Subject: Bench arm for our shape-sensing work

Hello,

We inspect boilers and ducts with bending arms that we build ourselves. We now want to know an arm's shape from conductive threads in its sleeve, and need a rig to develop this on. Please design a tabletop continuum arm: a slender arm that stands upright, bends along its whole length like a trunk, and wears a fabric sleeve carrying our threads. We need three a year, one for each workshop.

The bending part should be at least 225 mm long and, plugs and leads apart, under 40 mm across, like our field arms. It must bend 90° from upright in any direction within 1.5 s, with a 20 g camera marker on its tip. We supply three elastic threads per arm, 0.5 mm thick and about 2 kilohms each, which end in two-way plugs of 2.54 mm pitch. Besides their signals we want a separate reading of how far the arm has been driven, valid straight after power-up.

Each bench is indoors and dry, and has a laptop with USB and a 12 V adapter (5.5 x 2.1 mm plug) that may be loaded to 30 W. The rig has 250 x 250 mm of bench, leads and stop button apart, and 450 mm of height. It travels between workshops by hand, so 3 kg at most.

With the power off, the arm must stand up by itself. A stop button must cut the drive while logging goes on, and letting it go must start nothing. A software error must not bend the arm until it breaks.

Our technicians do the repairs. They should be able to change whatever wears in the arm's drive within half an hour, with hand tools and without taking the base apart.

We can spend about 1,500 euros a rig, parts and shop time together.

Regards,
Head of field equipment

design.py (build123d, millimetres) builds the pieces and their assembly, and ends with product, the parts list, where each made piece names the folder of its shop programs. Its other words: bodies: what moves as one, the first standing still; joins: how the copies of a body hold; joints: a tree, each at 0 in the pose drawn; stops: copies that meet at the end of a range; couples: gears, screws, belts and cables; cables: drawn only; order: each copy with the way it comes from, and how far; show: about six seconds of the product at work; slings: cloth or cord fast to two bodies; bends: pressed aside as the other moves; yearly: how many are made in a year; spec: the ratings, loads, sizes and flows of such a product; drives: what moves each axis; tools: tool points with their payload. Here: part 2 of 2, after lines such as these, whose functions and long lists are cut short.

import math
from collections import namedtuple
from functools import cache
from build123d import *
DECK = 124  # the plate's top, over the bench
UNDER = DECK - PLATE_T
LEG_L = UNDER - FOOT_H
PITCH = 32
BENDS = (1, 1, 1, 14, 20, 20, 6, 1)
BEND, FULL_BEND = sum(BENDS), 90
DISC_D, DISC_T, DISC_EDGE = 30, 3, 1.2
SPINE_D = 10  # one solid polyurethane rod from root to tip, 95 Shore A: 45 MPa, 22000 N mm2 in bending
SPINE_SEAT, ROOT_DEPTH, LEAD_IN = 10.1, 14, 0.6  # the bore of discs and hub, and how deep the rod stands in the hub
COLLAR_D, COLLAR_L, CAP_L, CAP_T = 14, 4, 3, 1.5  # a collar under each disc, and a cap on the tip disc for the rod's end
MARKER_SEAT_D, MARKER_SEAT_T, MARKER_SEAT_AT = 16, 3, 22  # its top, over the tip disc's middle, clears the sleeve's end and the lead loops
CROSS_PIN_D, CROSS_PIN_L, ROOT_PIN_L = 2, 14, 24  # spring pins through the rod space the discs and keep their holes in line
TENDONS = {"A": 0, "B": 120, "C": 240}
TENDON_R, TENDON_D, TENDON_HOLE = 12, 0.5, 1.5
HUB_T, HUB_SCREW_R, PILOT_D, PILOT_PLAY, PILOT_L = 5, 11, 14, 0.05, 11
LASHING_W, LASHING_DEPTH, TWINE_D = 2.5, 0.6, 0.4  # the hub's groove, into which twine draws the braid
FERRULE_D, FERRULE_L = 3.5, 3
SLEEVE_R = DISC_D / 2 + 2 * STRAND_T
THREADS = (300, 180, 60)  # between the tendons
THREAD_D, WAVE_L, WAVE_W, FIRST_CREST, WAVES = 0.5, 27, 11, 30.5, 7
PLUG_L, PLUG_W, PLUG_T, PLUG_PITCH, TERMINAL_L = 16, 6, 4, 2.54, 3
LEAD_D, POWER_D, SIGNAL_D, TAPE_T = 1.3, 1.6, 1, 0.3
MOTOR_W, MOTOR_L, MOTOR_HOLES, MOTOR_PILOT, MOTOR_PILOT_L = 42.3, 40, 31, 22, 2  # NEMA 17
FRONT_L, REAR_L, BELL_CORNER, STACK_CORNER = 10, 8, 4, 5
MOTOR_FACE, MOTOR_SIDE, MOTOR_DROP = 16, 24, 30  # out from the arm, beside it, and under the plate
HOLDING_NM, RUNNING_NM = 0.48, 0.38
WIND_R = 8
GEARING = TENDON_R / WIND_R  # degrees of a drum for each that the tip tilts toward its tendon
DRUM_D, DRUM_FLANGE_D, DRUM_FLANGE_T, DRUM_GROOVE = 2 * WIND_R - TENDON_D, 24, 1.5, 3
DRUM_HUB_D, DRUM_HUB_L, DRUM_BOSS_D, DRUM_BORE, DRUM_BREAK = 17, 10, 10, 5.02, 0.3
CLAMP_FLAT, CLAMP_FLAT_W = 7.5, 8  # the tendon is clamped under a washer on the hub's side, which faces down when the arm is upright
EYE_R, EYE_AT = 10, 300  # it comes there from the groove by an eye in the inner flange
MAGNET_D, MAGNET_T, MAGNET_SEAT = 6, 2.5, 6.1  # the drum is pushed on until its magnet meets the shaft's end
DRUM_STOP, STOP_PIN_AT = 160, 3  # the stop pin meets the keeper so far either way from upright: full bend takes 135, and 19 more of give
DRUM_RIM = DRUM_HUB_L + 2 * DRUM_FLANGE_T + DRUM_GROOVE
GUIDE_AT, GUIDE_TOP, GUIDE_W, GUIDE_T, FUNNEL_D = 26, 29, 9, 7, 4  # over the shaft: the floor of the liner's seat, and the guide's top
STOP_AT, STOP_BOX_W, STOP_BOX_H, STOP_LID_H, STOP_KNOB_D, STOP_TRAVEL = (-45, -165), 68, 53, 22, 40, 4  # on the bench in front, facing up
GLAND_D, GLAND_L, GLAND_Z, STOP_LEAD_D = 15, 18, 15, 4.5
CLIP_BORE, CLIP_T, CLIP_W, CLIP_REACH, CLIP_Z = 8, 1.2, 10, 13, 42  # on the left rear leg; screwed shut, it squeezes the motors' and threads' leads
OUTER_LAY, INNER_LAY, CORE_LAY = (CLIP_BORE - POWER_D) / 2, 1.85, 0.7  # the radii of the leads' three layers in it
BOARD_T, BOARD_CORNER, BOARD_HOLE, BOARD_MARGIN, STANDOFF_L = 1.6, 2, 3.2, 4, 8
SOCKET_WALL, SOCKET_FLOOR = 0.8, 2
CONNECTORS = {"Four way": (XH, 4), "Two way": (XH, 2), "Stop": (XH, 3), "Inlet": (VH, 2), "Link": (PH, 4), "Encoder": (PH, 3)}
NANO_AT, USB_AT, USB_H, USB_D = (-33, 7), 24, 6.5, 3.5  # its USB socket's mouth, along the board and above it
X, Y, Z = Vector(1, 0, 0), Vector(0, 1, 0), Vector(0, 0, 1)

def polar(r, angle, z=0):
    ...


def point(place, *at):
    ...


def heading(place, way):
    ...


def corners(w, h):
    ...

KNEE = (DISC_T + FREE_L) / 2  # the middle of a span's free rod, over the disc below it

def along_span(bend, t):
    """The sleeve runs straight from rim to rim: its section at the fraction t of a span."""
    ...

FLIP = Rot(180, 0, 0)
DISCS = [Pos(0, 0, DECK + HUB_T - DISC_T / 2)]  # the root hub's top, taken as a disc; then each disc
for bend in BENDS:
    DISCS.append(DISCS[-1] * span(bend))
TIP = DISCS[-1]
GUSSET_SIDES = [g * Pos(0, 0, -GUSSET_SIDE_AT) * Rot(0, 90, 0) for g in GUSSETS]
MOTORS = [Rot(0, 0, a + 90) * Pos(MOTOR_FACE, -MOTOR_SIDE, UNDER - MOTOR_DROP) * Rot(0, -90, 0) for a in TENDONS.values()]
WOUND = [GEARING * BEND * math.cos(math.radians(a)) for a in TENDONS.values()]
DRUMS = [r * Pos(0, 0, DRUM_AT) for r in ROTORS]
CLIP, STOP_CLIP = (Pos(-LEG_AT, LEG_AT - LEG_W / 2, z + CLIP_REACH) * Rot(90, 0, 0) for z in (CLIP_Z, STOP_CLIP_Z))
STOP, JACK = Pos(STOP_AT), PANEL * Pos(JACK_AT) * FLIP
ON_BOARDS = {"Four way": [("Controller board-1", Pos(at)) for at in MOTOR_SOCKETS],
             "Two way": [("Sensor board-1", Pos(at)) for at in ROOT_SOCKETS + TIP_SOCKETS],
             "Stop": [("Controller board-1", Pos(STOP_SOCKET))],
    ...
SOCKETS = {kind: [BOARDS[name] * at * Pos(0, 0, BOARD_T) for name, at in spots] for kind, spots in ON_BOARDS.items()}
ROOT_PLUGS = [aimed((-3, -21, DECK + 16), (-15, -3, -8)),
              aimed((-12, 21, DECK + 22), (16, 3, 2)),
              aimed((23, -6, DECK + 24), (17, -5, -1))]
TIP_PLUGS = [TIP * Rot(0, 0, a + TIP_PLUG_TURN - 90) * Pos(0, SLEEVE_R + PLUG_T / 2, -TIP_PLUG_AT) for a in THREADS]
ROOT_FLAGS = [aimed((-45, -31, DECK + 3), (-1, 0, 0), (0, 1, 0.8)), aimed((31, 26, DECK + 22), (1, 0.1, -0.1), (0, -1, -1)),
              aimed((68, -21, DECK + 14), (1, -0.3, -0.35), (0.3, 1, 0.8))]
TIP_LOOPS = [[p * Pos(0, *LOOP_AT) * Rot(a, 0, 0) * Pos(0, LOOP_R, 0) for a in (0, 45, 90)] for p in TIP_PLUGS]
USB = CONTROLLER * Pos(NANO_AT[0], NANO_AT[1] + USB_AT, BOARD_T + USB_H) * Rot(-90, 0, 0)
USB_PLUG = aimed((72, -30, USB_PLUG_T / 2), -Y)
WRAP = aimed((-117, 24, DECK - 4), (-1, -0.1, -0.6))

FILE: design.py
# ---------------------------------------------------------------- motion


def copies(name, *numbers):
    return [f"{name}-{n}" for n in numbers]


def run(first, count):
    return range(first, first + count)


SLEEVES = [f"Sleeve {name}" for name in ("root-1", *copies("straight", 1, 2), "lower bend-1", *copies("middle bend", 1, 2), "upper bend-1", "tip-1")]
SPINES = [[f"Spine {name} {half}-{n}" for half in ("low", "high")]
          for name, n in (("straight", 1), ("straight", 2), ("straight", 3), ("lower bend", 1), ("middle bend", 1), ("middle bend", 2),
                          ("upper bend", 1), ("straight", 4))]
SEATS = [*copies("Spine seat", *run(1, 7)), "Spine tip-1"]
ROD = ["Spine root-1", *(half for halves in SPINES for half in halves), *SEATS]
DISC_COPIES = ["Root hub-1", *copies("Spacer disc", *run(1, 7)), "Tip disc-1"]
DISC_BODIES = ["table", *(f"disc {k}" for k in run(1, 7)), "tip"]
SHARE = 1 / len(BENDS)


def wound(bend, toward):
    """The three drums' angles that bend the arm so far toward that direction. They add up to zero."""
    return {f"tendon {name}": round(GEARING * bend * math.cos(math.radians(toward - a)) - drawn, 1) for (name, a), drawn in zip(TENDONS.items(), WOUND)}


bodies, joints, couples, stops = {"table": ["Top plate-1"], "stop knob": ["Stop knob-1"]}, [], [], []
ranges = {name: [end - drawn for end in (-DRUM_STOP, DRUM_STOP)] for name, drawn in zip(TENDONS, WOUND)}
for n, (name, motor) in enumerate(zip(TENDONS, MOTORS), 1):
    bodies[f"drum {name}"] = [f"{piece}-{n}" for piece in ("Drum", "Motor rotor", "Set screw", "Tendon clamp washer", "Tendon clamp screw",
                                                           "Stop pin", "Encoder magnet")]
    joints.append({"name": f"tendon {name}", "type": "hinge", "on": "table", "moves": f"drum {name}",
                   "at": motor.position, "axis": heading(motor, Z), "range": ranges[name]})
    stops += [{"joint": f"tendon {name}", "at": end, "between": [f"Stop pin-{n}", f"Tendon keeper-{n}"]} for end in ranges[name]]

# The arm bends 90 degrees in any direction, an eighth of it in each span. Any two tendons fix a span's bend: pulling one while the other
# keeps its length tilts it about the line from the spine to that other tendon. The spans take the pairs in turn.
# In truth all three pull on every span, which bends in an arc; and as rod and tendon give under the pull, a drum winds in up to 2.7 mm
# more at full bend than these ratios say, which the controller adds
EVEN = {f"span {k} give": BEND * SHARE - bend for k, bend in enumerate(BENDS, 1)}
for k, pair in enumerate(("AB", "BC", "CA", "BC", "BA", "CA", "CB", "AC")):
    chain = [DISC_BODIES[k], f"span {k + 1} low", f"span {k + 1} high", DISC_BODIES[k + 1]]
    knee, give = point(DISCS[k], 0, 0, KNEE), f"span {k + 1} give"
    bodies.update(zip(chain[1:], (SPINES[k][:1], SPINES[k][1:], [DISC_COPIES[k + 1], f"Disc pin-{k + 1}", SEATS[k]])))
    bodies[chain[3] if k else "table"].append(SLEEVES[k])
    for i, (pulled, held) in enumerate((pair, pair[::-1])):
        lever = math.sin(math.radians(TENDONS[held] - TENDONS[pulled]))
        ratio = SHARE / GEARING / abs(lever)
        joints.append({"name": f"span {k + 1} {pulled}", "type": "hinge", "on": chain[i], "moves": chain[i + 1], "flexes": SPINES[k][i], "at": knee,
                       "axis": heading(DISCS[k] * Rot(0, i * BEND * SHARE, 0), polar(math.copysign(1, lever), TENDONS[held])),
                       "range": [ratio * end for end in ranges[pulled]]})
        couples.append({"follows": f"span {k + 1} {pulled}", "drive": f"tendon {pulled}", "ratio": ratio, "cable": True})
    joints.append({"name": give, "type": "hinge", "on": chain[2], "moves": chain[3], "flexes": SPINES[k][1], "at": knee, "axis": Y,
                   "range": sorted((0, EVEN[give]))})
bodies["tip"] += copies("Ferrule", 1, 2, 3) + copies("Thread plug", 4, 5, 6) + copies("Thread terminal", 4, 5, 6) + copies("Tip flag", 1, 2, 3)
# The stop button latches when pushed and is turned to let go
joints.append({"name": "stop", "type": "slide", "on": "table", "moves": "stop knob", "at": point(STOP, 0, 0, STOP_BOX_H), "axis": -Z,
               "range": [0, STOP_TRAVEL], "holds_by": ["Stop knob-1", "Stop switch-1"]})

# ---------------------------------------------------------------- cables


def cable(d, finish, stations):
    """stations: (body, point) or (body, point, direction); a missing direction is that of the neighbours."""
    through = []
    for k, (body, at, *way) in enumerate(stations):
        near = [station[1] for station in stations[max(k - 1, 0):k + 2]]
        way = way[0] if way else sum(((b - a).normalized() for a, b in zip(near, near[1:])), Vector())
        through.append([body, [round(v, 2) for v in at], [round(v, 3) for v in way.normalized()]])
    return {"d": d, "finish": finish, "through": through}


def loom(d, colours, start, route, end, twist=35):
    """Leads laid up together from one row of pins to another. start, end: (body, place, pitch), with z pointing out of the pins.
    A station in a clip gives each lead's own point after its direction."""
    count, ends = len(colours), []
    for (body, place, pitch), sense in ((start, 1), (end, -1)):
        ends.append([(body, point(place, (i - (count - 1) / 2) * pitch, 0, 0), heading(place, Z) * sense) for i in range(count)])
    middle = cable(d, "", [ends[0][0], *route, ends[1][0]])["through"][1:-1]
    across, lay, wires = heading(start[1], -X), d / 2 / math.sin(math.pi / count), [[pin] for pin in ends[0]]
    for k, (body, at, way) in enumerate(middle):
        at, way = Vector(at), Vector(way)
        across = (across - way * across.dot(way)).normalized()
        laid = [at + across.rotate(Axis((0, 0, 0), way), 360 * i / count + twist * k) * lay for i in range(count)]
        for wire, spot in zip(wires, route[k][3:] or laid):
            wire.append((body, spot, way))
    return [cable(d, f"{colour} plastic", [*wire, pin]) for colour, wire, pin in zip(colours, wires, ends[1])]


def on_table(*points):
    return [("table", *((p.position, heading(p, Z)) if isinstance(p, Location) else (Vector(p),))) for p in points]


def mouth(kind, n=0):
    series = CONNECTORS[kind][0]
    return "table", SOCKETS[kind][n] * Pos(0, 0, SOCKET_FLOOR + series.plug), series.pitch


def before(kind, n=0, out=14):
    place = mouth(kind, n)[1]
    return "table", point(place, 0, 0, out), heading(place, -Z)


def on_arm(s, r, angle):
    """The body and the point at s along the arm, r from its middle."""
    k = min(int(s // PITCH), len(BENDS) - 1)
    t = s / PITCH - k
    return DISC_BODIES[k + (t > 0.5)], point(DISCS[k] * along_span(BENDS[k], t), polar(r, angle))


def tendon(name, drum, turn):
    """Polyethylene braid: from its clamp round the hub to the drum's eye, round the groove, and up through keeper, liner and discs to its ferrule.
    One end is looped under the clamp's washer and the other knotted behind the ferrule, and the wrap pays out with the drum"""
    angle, body, groove = TENDONS[name], f"drum {name}", DRUM_RIM - DRUM_FLANGE_T - DRUM_GROOVE / 2
    leaves = math.degrees(math.atan2(TENDON_R, GUIDE_AT) + math.acos(WIND_R / math.hypot(TENDON_R, GUIDE_AT))) - turn
    stations = [(body, point(drum, -CLAMP_FLAT - TENDON_D / 2, -2, DRUM_HUB_L / 2), heading(drum, -Y))]
    stations += [(body, point(drum, polar((DRUM_HUB_D + TENDON_D) / 2, a, DRUM_HUB_L / 2 + (a - 180) / 30))) for a in range(210, EYE_AT, 30)]
    stations.append((body, point(drum, polar(EYE_R, EYE_AT, DRUM_HUB_L + DRUM_FLANGE_T / 2)), heading(drum, Z)))
    for a in (*range(EYE_AT - 30, round(leaves) + 15, -30), leaves):
        stations.append((body, point(drum, polar(WIND_R, a, groove - (a - leaves) / 360)), heading(drum, polar(1, a - 90))))
    stations += [("table", polar(TENDON_R, angle, z), Z) for z in (UNDER - MOTOR_DROP + GUIDE_AT, DECK + HUB_T)]
    for k, bend in enumerate(BENDS):
        stations += [(f"span {k + 1} {half}", point(DISCS[k] * along_span(bend, t), polar(TENDON_R, angle))) for half, t in (("low", 1 / 3), ("high", 2 / 3))]
        stations.append((DISC_BODIES[k + 1], point(DISCS[k + 1], polar(TENDON_R, angle)), heading(DISCS[k + 1], Z)))
    stations.append(("tip", point(TIP, polar(TENDON_R, angle, DISC_T / 2 + FERRULE_L)), heading(TIP, Z)))
    return cable(TENDON_D, "light grey plastic", stations)


def thread(angle, root_plug, tip_plug):
    """Elastic resistive yarn, laced along the braid in round waves and a tenth stretched, from terminal to terminal."""
    r = SLEEVE_R + THREAD_D / 2
    swing = math.degrees(WAVE_W / 2 / r)
    wave = [(0, -1), (0.18, -0.68), (0.25, 0), (0.32, 0.68), (0.5, 1), (0.68, 0.68), (0.75, 0), (0.82, -0.68)]
    steps = [(n + t, side) for n in range(-1, WAVES + 1) for t, side in wave if -0.3 < n + t < WAVES + 0.3]
    return cable(THREAD_D, "#c4c0ae plastic", [
        ("table", point(root_plug, 0, 0, -TERMINAL_L), heading(root_plug, -Z)),
        *(on_arm(FIRST_CREST + t * WAVE_L, r, angle + side * swing) for t, side in steps),
        ("tip", point(tip_plug, 0, 0, -TERMINAL_L), heading(tip_plug, Z))])


def tie(plug, z):
    """A loop of twine round a tip plug, through the braid."""
    loop = [(0.3, -PLUG_T / 2 - 0.3), *((x * (PLUG_W / 2 + 0.3), y * (PLUG_T / 2 + 0.1)) for x, y in ((1, -1), (1, 1), (-1, 1), (-1, -1))), (-0.3, -PLUG_T / 2 - 0.3)]
    return cable(TWINE_D, "white plastic", [("tip", point(plug, x, y, z)) for x, y in loop])


def stitch(k, angle):
    """Twine through a disc's spare hole and round its rim sews the braid to it, at a thread's line"""
    high, out = (DISC_T + TWINE_D) / 2, SLEEVE_R + TWINE_D / 2
    loop = [(out, 0.1), (out - 1, high), (TENDON_R + 1, high), (TENDON_R, 0), (TENDON_R + 1, -high), (out - 1, -high), (out, -0.1)]
    return cable(TWINE_D, "black plastic", [(DISC_BODIES[k], point(DISCS[k], polar(r, angle, z))) for r, z in loop])


def clipped(r, angle, clip=CLIP, bore=CLIP_BORE):
    """Through a cable clip from the left, at that place in its loop. The bundle fans out on both sides."""
    loop = clip * Pos(0, -CLIP_REACH, bore / 2 + CLIP_T) * Rot(0, 90, 0)
    return [loop * Pos(polar(r, angle, end * (CLIP_W / 2 + 1))) for end in (-1, 1)]


def gripped(n, *spots):
    """A loom's leads, each at its (r, angle) in the nth third of the large clip: the motors' lie round the wall, the threads' within them."""
    ends = zip(*(clipped(r, 120 * n + angle) for r, angle in spots))
    return [("table", sum((p.position for p in end), Vector()) / len(end), heading(end[0], Z), *(p.position for p in end)) for end in ends]


def root_leads(n, route):
    x = SOCKETS["Two way"][n].position.X
    return loom(LEAD_D, ("red", "black"), ("table", ROOT_PLUGS[n] * Pos(0, 0, PLUG_L), PLUG_PITCH),
                [*on_table(*route), *gripped(n, (INNER_LAY, 0), (INNER_LAY, 40)), *on_table((-72, 63 - n, 43), (x - 3, 50, 32)), before("Two way", n)],
                mouth("Two way", n))


def lace(k, angle):
    """A loose loop of twine through the braid at a disc, in which a pair of tip leads slides."""
    place = DISCS[k] * Rot(0, 0, angle) * Pos(SLEEVE_R + 2, 0, 0)
    return cable(TWINE_D, "black plastic", [(DISC_BODIES[k], point(place, polar(1.7, a))) for a in range(-170, 171, 68)])


def tip_leads(n, inside, back, hang):
    """They loop into the cuff, leave it behind the arm, run down its back to the fourth disc and hang from there."""
    plug, shift, laced = TIP_PLUGS[n], polar(1.2, 120 * n), list(zip((7, 6, 5, 4), back[1:]))
    x = SOCKETS["Two way"][3 + n].position.X
    route = [*(("tip", place.position, heading(place, Z)) for place in TIP_LOOPS[n]), ("tip", point(TIP, inside)),
             ("tip", point(TIP, polar(SLEEVE_R - 2, back[0], 5))), ("tip", point(TIP, polar(SLEEVE_R + 4, back[0], -4))),
             *(on_arm(k * PITCH, SLEEVE_R + 2, a) for k, a in laced),
             *on_table(*hang, WRAP * Pos(shift), Vector(-152, 20, 101) + shift * 3, Vector(-200, 24 + 4 * n, 66), Vector(-222, 38 + 4 * n, 22),
                       (-190, 54 + 4 * n, 5), (-140, 66 + 4 * n, 6)),
             *gripped(n, (INNER_LAY, -40), (CORE_LAY, -20)), *on_table((-72, 66 + n, 37), (x - 3, 54, 25)), before("Two way", 3 + n, 10)]
    return [*loom(LEAD_D, ("red", "black"), ("tip", plug * Pos(0, 0, PLUG_L), PLUG_PITCH), route, mouth("Two way", 3 + n)),
            *(lace(k, a) for k, a in laced)]


def motor_leads(n, route):
    outlet = MOTORS[n] * Pos(0, MOTOR_W / 2 + 3, REAR_L / 2 - MOTOR_L) * Rot(-90, 0, 0)
    return loom(POWER_D, ("red", "blue", "#0f7a66", "black"), ("table", outlet, 2),
                [*on_table(point(outlet, -5, 0, 12), *route), *gripped(n, *((OUTER_LAY, angle) for angle in (-45, -15, 15, 45))),
                 *on_table((-66, 62 - 2 * n, 50 - 3 * n), (-42, 42 - 4 * n, 38), (SOCKETS["Four way"][n].position.X - 16, 46, 34)),
                 before("Four way", n)], mouth("Four way", n), 50)


def encoder_leads(n, *route):
    """They turn down behind the plug, which leaves the way to the tendon's clamp free."""
    start = mouth("Encoder", n)
    return loom(SIGNAL_D, ("red", "white", "black"), start,
                [*on_table(point(start[1], 0, 0, 4.5) - 4 * Z, point(start[1], 0, 0, 2) - 11 * Z, *route), before("Encoder", 3 + n, 12)],
                mouth("Encoder", 3 + n), 0)


def stop_lead(*route):
    """Two cores in a sheath, from the box's gland through a clip to the outer ways of their plug."""
    gland, (body, plug, pitch) = STOP * Pos(0, STOP_BOX_W / 2 + GLAND_L, GLAND_Z) * Rot(-90, 0, 0), mouth("Stop")
    route = [*on_table(*route), before("Stop", 0, 12)]
    return [cable(STOP_LEAD_D, "black plastic", [*on_table(gland), *route]),
            *loom(POWER_D, ("red", "red"), ("table", gland, POWER_D), route, (body, plug, 2 * pitch), 0)]


# Rail      Source                                         Feeds
# 12 V      desktop adapter, limited to 3 A, at the        controller J1 and a transistor that blocks swapped poles; then the stop button (J2),
#           supply socket; leads and copper bear it all    and through a 0.25 A fuse the Nano's regulator
# 12 V run  the stop button's 5 A contact, then the relay  three DRV8825 drivers, each 0.73 A through its own fast 1.25 A fuse, which the adapter
#                                                          can clear; 1.4 A peak (1 A rms) a phase, J3 to J5 to motors A to C
# 5 V       the Nano's regulator, 0.05 A (0.35 W)          the drivers' mode pins, the encoders (J7 to J9), and by the link lead (J6) the sensor board
# Each thread takes 0.7 mA through 4.7 kilohms by one root lead and is read by the other, against a fixed bridge arm on the same supply;
# the tip leads are its return. The Nano reads the run rail on A0 and the drums' absolute angles on A1 to A3, and logs over its USB socket.
# The steppers have no brakes: at a stop the spine straightens the 50 g arm (0.14 J) and the keepers hold the slack tendons in their grooves.
# The start button feeds the relay's coil (30 mA) from behind the stop button, and a diode from the run rail then holds it in. It drops out at
# a stop or a power cut, so releasing the stop button starts nothing.
# When the run rail drops, and from power-up, the Nano also holds the drivers asleep (D9) and disabled (D8).
# The encoders stay live, so on a start command from the laptop each drum returns to its stored angle for upright, with 3 N of pretension.
cables = [
    *(tendon(*drive) for drive in zip(TENDONS, DRUMS, WOUND)),
    *(thread(*track) for track in zip(THREADS, ROOT_PLUGS, TIP_PLUGS)),
    *(tie(plug, z) for plug in TIP_PLUGS for z in (2, PLUG_L - 4)),
    *(stitch(k, angle) for k in run(1, len(BENDS)) for angle in THREADS),
    *root_leads(0, [(-30, -30, 128), ROOT_FLAGS[0], (-65, -30, 127), (-84, -24, 129), (-104, -13, 131), (-120, -8, 123), (-141, -5, 102),
                    (-185, 2, 72), (-212, 22, 26), (-185, 44, 8), (-135, 60, 20)]),
    *root_leads(1, [ROOT_FLAGS[1], (63, 28, 140), (92, 28, 131), (110, 28, 114), (121, 26, 87), (127, 24, 53), (127, 18, 16), (118, 0, 4),
                    (96, -4, 2), (80, 16, 2), (70, 46, 3), (36, 56, 3), (-30, 50, 3), (-80, 48, 4), (-112, 50, 12), (-118, 64, 30)]),
    *root_leads(2, [(53, -16, 143), ROOT_FLAGS[2], (90, -28, 132), (105, -32, 119), (111, -34, 95), (115, -34, 70), (116, -30, 36),
                    (110, -20, 9), (90, -10, 6), (73, 14, 6), (62, 42, 6), (30, 50, 6), (-30, 45, 5), (-80, 44, 7), (-116, 46, 16), (-122, 62, 36)]),
    *tip_leads(0, (4, 0, 12), (105, 95, 85, 85, 100), [(-30, 22, 217), (-46, 24, 194), (-62, 26, 173), (-77, 28, 154), (-97, 28, 132)]),
    *tip_leads(1, (-2, 2, 10), (130, 160, 150, 120, 125), [(-35, 22, 227), (-48, 24, 200), (-63, 22, 178), (-78, 24, 157), (-98, 25, 135)]),
    *tip_leads(2, (0, 3, 7), (155, 125, 105, 102, 112), [(-29, 25, 222), (-45, 27, 198), (-60, 29, 177), (-76, 31, 157), (-97, 31, 135)]),
    *motor_leads(0, [(-14, 50, 62), (-50, 34, 30), (-82, 10, 12), (-112, -6, 4), (-170, 4, 22), (-208, 36, 34), (-224, 64, 33), (-198, 68, 38),
                     (-150, 62, 22)]),
    *motor_leads(1, [(-44, -34, 56), (-66, -12, 30), (-92, 16, 5), (-118, 20, 9), (-160, 14, 5), (-206, 22, 5), (-226, 42, 6), (-200, 44, 16),
                     (-140, 54, 20)]),
    *motor_leads(2, [(48, -20, 56), (18, -28, 42), (-12, -10, 35), (-36, 10, 34), (-70, 24, 20), (-96, 4, 4), (-116, 8, 16), (-120, 34, 24),
                     (-114, 62, 42)]),
    *encoder_leads(0, (32, -2, 47), (36, 18, 50), (27, 44, 52), (21, 60, 38)),
    *encoder_leads(1, (-3, 33, 48), (12, 36, 46), (34, 44, 50), (43, 58, 38)),
    *encoder_leads(2, (-22, -2, 50), (2, 14, 54), (40, 30, 56), (60, 46, 50), (66, 58, 38)),
    *loom(LEAD_D, ("red", "white", "yellow", "black"), mouth("Link", 0), on_table((-14, 66, 24), (-34, 62, 42), (-52, 68, 52)), mouth("Link", 1), 0),
    *loom(POWER_D, ("red", "black"), ("table", JACK * Pos(0, 0, -13) * FLIP, 5),
          [*on_table(point(JACK, 0, 4, -31), (-30, 60, 58), (-8, 58, 36)), before("Inlet", 0, 10)], mouth("Inlet"), 0),
    *stop_lead((-47, -92, 9), (-62, -62, 2.5), (-100, -40, 2.5), (-134, -18, 10), (-146, 18, 22), (-138, 56, 14), (-118, 76, 12),
               *clipped(0, 0, STOP_CLIP, STOP_LEAD_D), (-62, 72, 3), (-20, 66, 2.5), (12, 56, 9), (32, 54, 16)),
    # The USB lead ends in a mini-B plug in the Nano's socket
    cable(USB_D, "black plastic", on_table(USB, USB * Pos(0, 0, 16), (-10, 68, 109), (-14, 50, 90), (-16, 50, 56), (-18, 30, 14), (-4, 14, 3), (16, 15, 2),
                                          (42, 22, 2), (64, 14, 2), (72, -10, 4), USB_PLUG)),
]

# ---------------------------------------------------------------- assembly


def put(names, way, travel):
    return {"put": names if isinstance(names, list) else [names], "from": way, "travel": travel}


def drive_steps(n):
    """Motor, set and bracket screws go in with threadlocker. The clamp screw is only started here: it is tightened last, from straight below."""
    motor, out, drum = MOTORS[n - 1], heading(MOTORS[n - 1], Z), DRUMS[n - 1]
    unit = [f"Motor {piece}-{n}" for piece in ("front bell", "stator", "rear bell", "rotor")]
    unit += copies("Motor bearing", *run(2 * n - 1, 2)) + copies("Motor tie screw", *run(4 * n - 3, 4))
    return [{"group": f"spool {n}", "steps": [
                {"put": [f"Drum-{n}"]}, put(f"Encoder magnet-{n}", out, 5), put(f"Stop pin-{n}", heading(drum, Y), 10),
                put(f"Tendon clamp washer-{n}", heading(drum, -X), 5), put(f"Tendon clamp screw-{n}", heading(drum, -X), 15)]},
            {"group": f"encoder {n}", "steps": [{"put": [f"Encoder board-{n}"]}, put(f"Encoder socket-{n}", -out, 10), put(f"Encoder plug-{n}", -out, 10)]},
            {"group": f"drive {n}", "steps": [
                {"put": [f"Motor bracket-{n}"]}, put(copies("Clinch nut", *run(2 * n - 1, 2)), -Z, 5), put(unit, -out, 70),
                put(copies("Motor screw", *run(2 * n - 1, 2)), out, 30), put(f"@spool {n}", out, 30), put(f"Set screw-{n}", heading(drum, X), 15),
                put(f"Tendon keeper-{n}", out, 30), put(copies("Keeper screw", *run(2 * n - 1, 2)), out, 30),
                put(f"@encoder {n}", out, 15), put(copies("Encoder screw", *run(2 * n - 1, 2)), out, 15), put(f"Tendon liner-{n}", Z, 10)]},
            put(f"@drive {n}", -Z, 80), put(copies("Bracket screw", *run(2 * n - 1, 2)), Z, 20)]


def on_panel(part):
    return [f"{kind} {part}-{n}" for kind, spots in ON_BOARDS.items() for n, (name, at) in enumerate(spots, 1) if not name.startswith("Encoder")]


panel_steps = [
    {"put": ["Rear panel-1"]}, put(copies("Standoff", *run(1, 8)), Y, 15), put("Supply socket-1", Y, 20), put("Supply nut-1", -Y, 20),
    put("@controller", -Y, 40), put("Sensor board-1", -Y, 40), put([*on_panel("socket"), "Relay-1"], -Y, 20), put(copies("Board screw", *run(1, 8)), -Y, 20)]
order = [
    {"put": ["Top plate-1"]}, put("Root hub-1", Z, 20), put(copies("Hub screw", 1, 2, 3), -Z, 20),
    put(copies("Liner washer", 1, 2, 3), Z, 20), put(copies("Liner screw", 1, 2, 3), Z, 20),
    *(step for n in (1, 2, 3) for step in drive_steps(n)),
    put(copies("Corner bracket", 1, 3, 5, 7), -Z, 30), put(copies("Corner bracket", 2, 4, 6, 8), -Z, 30), put(copies("Frame screw", *run(1, 8)), -Z, 40),
    put(copies("Leg", *run(1, 4)), -Z, 40), put(copies("Slot nut", *run(1, 8)), -Z, LEG_L),
    *(put(f"Frame screw-{n}", heading(side, Z), 25) for n, side in enumerate(GUSSET_SIDES, 9)),
    put(copies("Slot nut", 11, 12, 13), -Z, LEG_L), put(copies("Slot nut", 9, 10, 14), -Z, LEG_L), put(copies("Foot", *run(1, 4)), -Z, 10),
    {"group": "controller", "steps": [{"put": ["Controller board-1"]}, put("Start button-1", Y, 15)]},
    {"group": "panel", "steps": panel_steps}, put("@panel", Y, 50), put(copies("Panel washer", *run(1, 4)), Y, 5), put(copies("Panel screw", *run(1, 4)), Y, 20),
    # The spacer discs are slid along the straight rod, and each is pinned at its hole
    {"group": "arm", "steps": [{"put": ROD},
                               *({"put": [name], "along": seat} for name, seat in zip(DISC_COPIES[1:-1], SEATS)),
                               put("Tip disc-1", heading(TIP, Z), 15), put(copies("Disc pin", *run(1, 8)), -Y, 20)]},
    put("@arm", Z, 20), put("Root pin-1", -Y, 30),
    # Each tendon, with its ferrule crimped on, is fed down from the tip on a wire needle, led into the drum's eye at the keeper's window, and
    # clamped with arm and drum upright. A worn one is changed in the same way, with the drive in place. The sleeve goes on in one length
    # from the tip, and is lashed and stitched
    put(copies("Ferrule", 1, 2, 3), heading(TIP, Z), 10),
    *(put(sleeve, heading(DISCS[k + 1], Z), 40) for k, sleeve in enumerate(SLEEVES)), {"put": ["Sleeve lashing-1"], "in_place": "wound"},
    *(put(f"Thread plug-{n}", heading(place, Y), 20) for n, place in enumerate(ROOT_PLUGS + TIP_PLUGS, 1)),
    *(put(f"Thread terminal-{n}", heading(place, -Z), 7) for n, place in enumerate(ROOT_PLUGS + TIP_PLUGS, 1)),
    put(["Stop switch-1", "Stop knob-1"], Z, 20), put(on_panel("plug"), -Y, 14),
    put(["Cable clip-1", "Stop lead clip-1"], -Y, 20), put(copies("Panel washer", 5, 6), -Y, 5), put(copies("Panel screw", 5, 6), -Y, 20),
    put("USB plug-1", Z, 15),
    {"put": copies("Root flag", 1, 2, 3) + copies("Tip flag", 1, 2, 3) + ["Tape wrap-1"], "in_place": "wound"},
]


def made(folder, material, finish):
    return {"folder": folder, "material": material, "finish": finish}


def bought(name, material, finish, **more):
    return {"bought": name, "material": material, "finish": finish, **more}


def threaded(male, d, pitch, start, end):
    return {"male": male, "d": d, "pitch": pitch, "from": start, "to": end}


MOTOR = "stepper motor NEMA 17, 42 x 40, 1.8 deg, 1 A and 3.9 ohms a phase, 0.48 N m"
STOP_BUTTON = "emergency stop switch in a box with cable gland, 40 mm mushroom, latching, normally closed, 30 V 5 A"
SPINE = bought(f"polyurethane rod {SPINE_D} mm, 95 Shore A, one length of {len(BENDS) * PITCH + ROOT_DEPTH + CAP_L - CAP_T:g} mm, cross-drilled",
               "TPU", "#9c7a45 plastic")
JST = {"Four way": ("B4B-XH-A", "XHP-4", 3), "Two way": ("B2B-XH-A", "XHP-2", 3), "Stop": ("B3B-XH-A", "XHP-3", 3),
       "Inlet": ("B2P-VH-FB-B", "VHR-2N", 10), "Link": ("B4B-PH-K", "PHR-4", 2), "Encoder": ("B3B-PH-K", "PHR-3", 2)}  # socket, plug, amperes
SLEEVE = bought("braided polyester sleeve 25 mm, expanding to 38", "fabric", "#363638 plastic", flexible=True)
TAPE = bought("yellow vinyl tape", "PVC", "#e8c23a plastic", flexible=True)

product = {
    "name": "Tendon-driven continuum arm with a sensing mesh sleeve",
    "yearly": 3,
    "pieces": {
        "Top plate": made("top_plate", "aluminium 6061-T6", "aluminium"),
        "Leg": made("leg", "aluminium 6063-T6", "aluminium"),
        "Corner bracket": bought("die-cast corner bracket with tab, for 20 series T-slot profile", "aluminium", "aluminium"),
        "Motor bracket": made("motor_bracket", "aluminium 5052-H32", "aluminium"),
        "Drum": made("drum", "aluminium 6061-T6", "aluminium"),
        "Root hub": made("root_hub", "aluminium 6061-T6", "aluminium"),
        "Tendon liner": made("tendon_liner", "PTFE", "white plastic"),
        "Spacer disc": made("spacer_disc", "PA12", "#dcdad2 plastic"),
        "Tip disc": made("tip_disc", "PA12", "#dcdad2 plastic"),
        "Tendon keeper": made("tendon_keeper", "PA12", "#dcdad2 plastic"),
        "Rear panel": made("rear_panel", "aluminium 5052-H32", "aluminium"),
        "Controller board": made("controller_board", "FR4", "green plastic"),
        "Sensor board": made("sensor_board", "FR4", "green plastic"),
        "Encoder board": made("encoder_board", "FR4", "green plastic"),
        **{copy.rpartition("-")[0]: SPINE for copy in ROD},
        **{copy.rpartition("-")[0]: SLEEVE for copy in SLEEVES},
        "Motor front bell": bought(MOTOR, "aluminium", "black paint", grams=32,
                                   threads=[threaded(False, 3, 0.5, [x, y, 0], [x, y, -4.5]) for x, y in corners(MOTOR_HOLES, MOTOR_HOLES)]),
        "Motor stator": bought(MOTOR, "steel", "#5d6058 paint", grams=160),
        "Motor rear bell": bought(MOTOR, "aluminium", "black paint", grams=28),
        "Motor rotor": bought(MOTOR, "steel", "steel", grams=46),
        "Motor bearing": bought(MOTOR, "steel", "steel", grams=5),
        "Motor tie screw": bought(MOTOR, "steel", "zinc steel"),
        "Sleeve lashing": bought("waxed polyester twine 0.4 mm", "twine", "black plastic", flexible=True),
        "Ferrule": bought("crimp ferrule for 0.5 mm cord", "aluminium", "aluminium"),
        "Thread plug": bought("two-way crimp plug, 2.54 mm pitch", "PA6", "black plastic"),
        "Thread terminal": bought("two-pin crimp terminal, 2.54 mm pitch", "brass", "tin"),
        "Root flag": TAPE, "Tip flag": TAPE, "Tape wrap": TAPE,
        **{f"{kind} socket": bought(f"socket JST {socket}, {amps} A", "PA6", "white plastic") for kind, (socket, plug, amps) in JST.items()},
        **{f"{kind} plug": bought(f"plug JST {plug}, {amps} A", "PA6", "white plastic") for kind, (socket, plug, amps) in JST.items()},
        "Stop switch": bought(STOP_BUTTON, "PC", "yellow plastic", grams=125),
        "Stop knob": bought(STOP_BUTTON, "PA6", "red plastic", grams=15),
        "Supply socket": {"bought": "JACK 5.5x2.1"},
        "USB plug": bought("plug of a USB lead, type A", "PVC", "black plastic"),
        "Start button": bought("push button 6 x 6 mm, 9.5 mm high, for circuit boards, 50 mA", "PA6", "green plastic"),
        "Relay": bought("relay for circuit boards, 12 V coil of 400 ohms, 10 A make contact", "PA6", "black plastic", grams=10),
        "Supply nut": bought("panel nut M8 x 1", "brass", "nickel", threads=[threaded(False, 8, 1, [0, 0, 0], [0, 0, 2])]),
        "Slot nut": bought("T-slot nut M5 with spring ball, 20 series", "steel", "zinc steel", threads=[threaded(False, 5, 0.8, [0, 0, -0.3], [0, 0, -5.2])]),
        "Frame screw": {"bought": "ISO4762 M5x10", "finish": "zinc steel"},
        "Panel screw": {"bought": "ISO7380 M5x8", "finish": "zinc steel"},
        "Hub screw": {"bought": "ISO4762 M3x10", "finish": "zinc steel"},
        **{name: {"bought": "ISO10642 M3x10", "finish": "zinc steel"} for name in ("Bracket screw", "Keeper screw")},
        **{name: {"bought": "ISO7380 M3x6", "finish": "zinc steel"} for name in ("Motor screw", "Board screw")},
        "Tendon clamp screw": {"bought": "ISO7380 M3x5", "finish": "zinc steel"},
        "Liner screw": {"bought": "ISO7380 M3x5", "finish": "zinc steel"},
        "Liner washer": bought("small washer ISO 7092 M3", "steel", "zinc steel"),
        "Encoder screw": {"bought": "TAPPING 2.9x9.5", "finish": "zinc steel"},
        "Encoder magnet": bought(f"NdFeB disc magnet N42, {MAGNET_D} x {MAGNET_T}, diametrically magnetised", "NdFeB", "chrome", grams=0.53),
        "Disc pin": bought(f"light-duty spring pin ISO 13337, {CROSS_PIN_D} x {CROSS_PIN_L}", "spring steel", "blackened steel"),
        **{name: bought(f"spring pin ISO 8752, {CROSS_PIN_D} x {length}", "spring steel", "blackened steel")
           for name, length in (("Stop pin", CROSS_PIN_L), ("Root pin", ROOT_PIN_L))},
        "Set screw": {"bought": "ISO4026 M3x4"},
        "Tendon clamp washer": {"bought": "ISO7089 M3"},
        "Panel washer": {"bought": "ISO7089 M5"},
        "Foot": bought("push-in rubber foot 14 x 2, for a 4.2 mm bore", "rubber", "black rubber"),
        "Cable clip": bought(f"nylon P-clip {CLIP_BORE} mm, for an M5 screw", "PA6", "white plastic"),
        "Stop lead clip": bought("nylon P-clip 4.5 mm, for an M5 screw", "PA6", "white plastic"),
        "Clinch nut": {"bought": "CLINCH M3"},
        "Standoff": {"bought": f"STANDOFF M3x{STANDOFF_L}"},
    },
    "bodies": bodies,
    "joins": [
        *([f"Clinch nut-{n}", f"Motor bracket-{(n + 1) // 2}", "press"] for n in run(1, 6)),
        *([name, "Rear panel-1", "press"] for name in copies("Standoff", *run(1, 8))),
        *([f"Foot-{n}", f"Leg-{n}", "press"] for n in run(1, 4)),
        ["Root pin-1", "Root hub-1", "press"],
        *([f"Disc pin-{n}", name, "press"] for n, name in enumerate(DISC_COPIES[1:], 1)),
        *([f"Stop pin-{n}", f"Drum-{n}", "press"] for n in (1, 2, 3)),
        *([f"Encoder magnet-{n}", f"Drum-{n}", "glue"] for n in (1, 2, 3)),
        # The braid is lashed into the hub's groove and stitched to every disc, so each thread keeps its stretch and its line
        ["Sleeve lashing-1", "Sleeve root-1", "tie"],
        *([sleeve, DISC_COPIES[k + end], "sew"] for k, sleeve in enumerate(SLEEVES) for end in (0, 1) if k + end),
        *([f"Thread terminal-{n}", f"Thread plug-{n}", "press"] for n in run(1, 6)),
        *([name, "Sleeve tip-1", "tie"] for name in copies("Thread plug", 4, 5, 6)),
        *([f"{kind} socket-{n}", name, "solder"] for kind, spots in ON_BOARDS.items() for n, (name, at) in enumerate(spots, 1)),
        *([name, "Controller board-1", "solder"] for name in ("Start button-1", "Relay-1")),
        # Their contacts and a detent hold the plugs, which pull out by hand
        *([f"{kind} plug-{n}", f"{kind} socket-{n}", "press"] for kind, spots in ON_BOARDS.items() for n in run(1, len(spots))),
    ],
    "joints": joints,
    "couples": couples,
    "stops": stops,
    "slings": [[sleeve, *DISC_BODIES[k:k + 2]] for k, sleeve in enumerate(SLEEVES)],
    "bends": [[half, DISC_COPIES[k + end]] for k, halves in enumerate(SPINES) for end, half in enumerate(halves)],
    "drives": [{"joint": f"tendon {name}", "by": [f"Motor stator-{n}", f"Motor rotor-{n}"], "rated": RUNNING_NM, "peak": HOLDING_NM, "speed": 180}
               for n, name in enumerate(TENDONS, 1)],
    "tools": [{"on": "Tip disc-1", "at": point(TIP, 0, 0, MARKER_SEAT_AT), "payload_kg": 0.02}],
    "cables": cables,
    "order": order,
    "show": [{"move": {**wound(0, 0), **EVEN}, "seconds": 0.6}, {"move": wound(FULL_BEND, 180), "seconds": 0.8},
             *({"move": wound(FULL_BEND, 180 + 30 * k), "seconds": 0.4, "steady": True} for k in run(1, 12)),
             {"move": {**wound(BEND, 0), **dict.fromkeys(EVEN, 0)}, "seconds": 1.4}],
    "spec": {"grams": 2200,
             "volts": 12, "watts": 30},
}
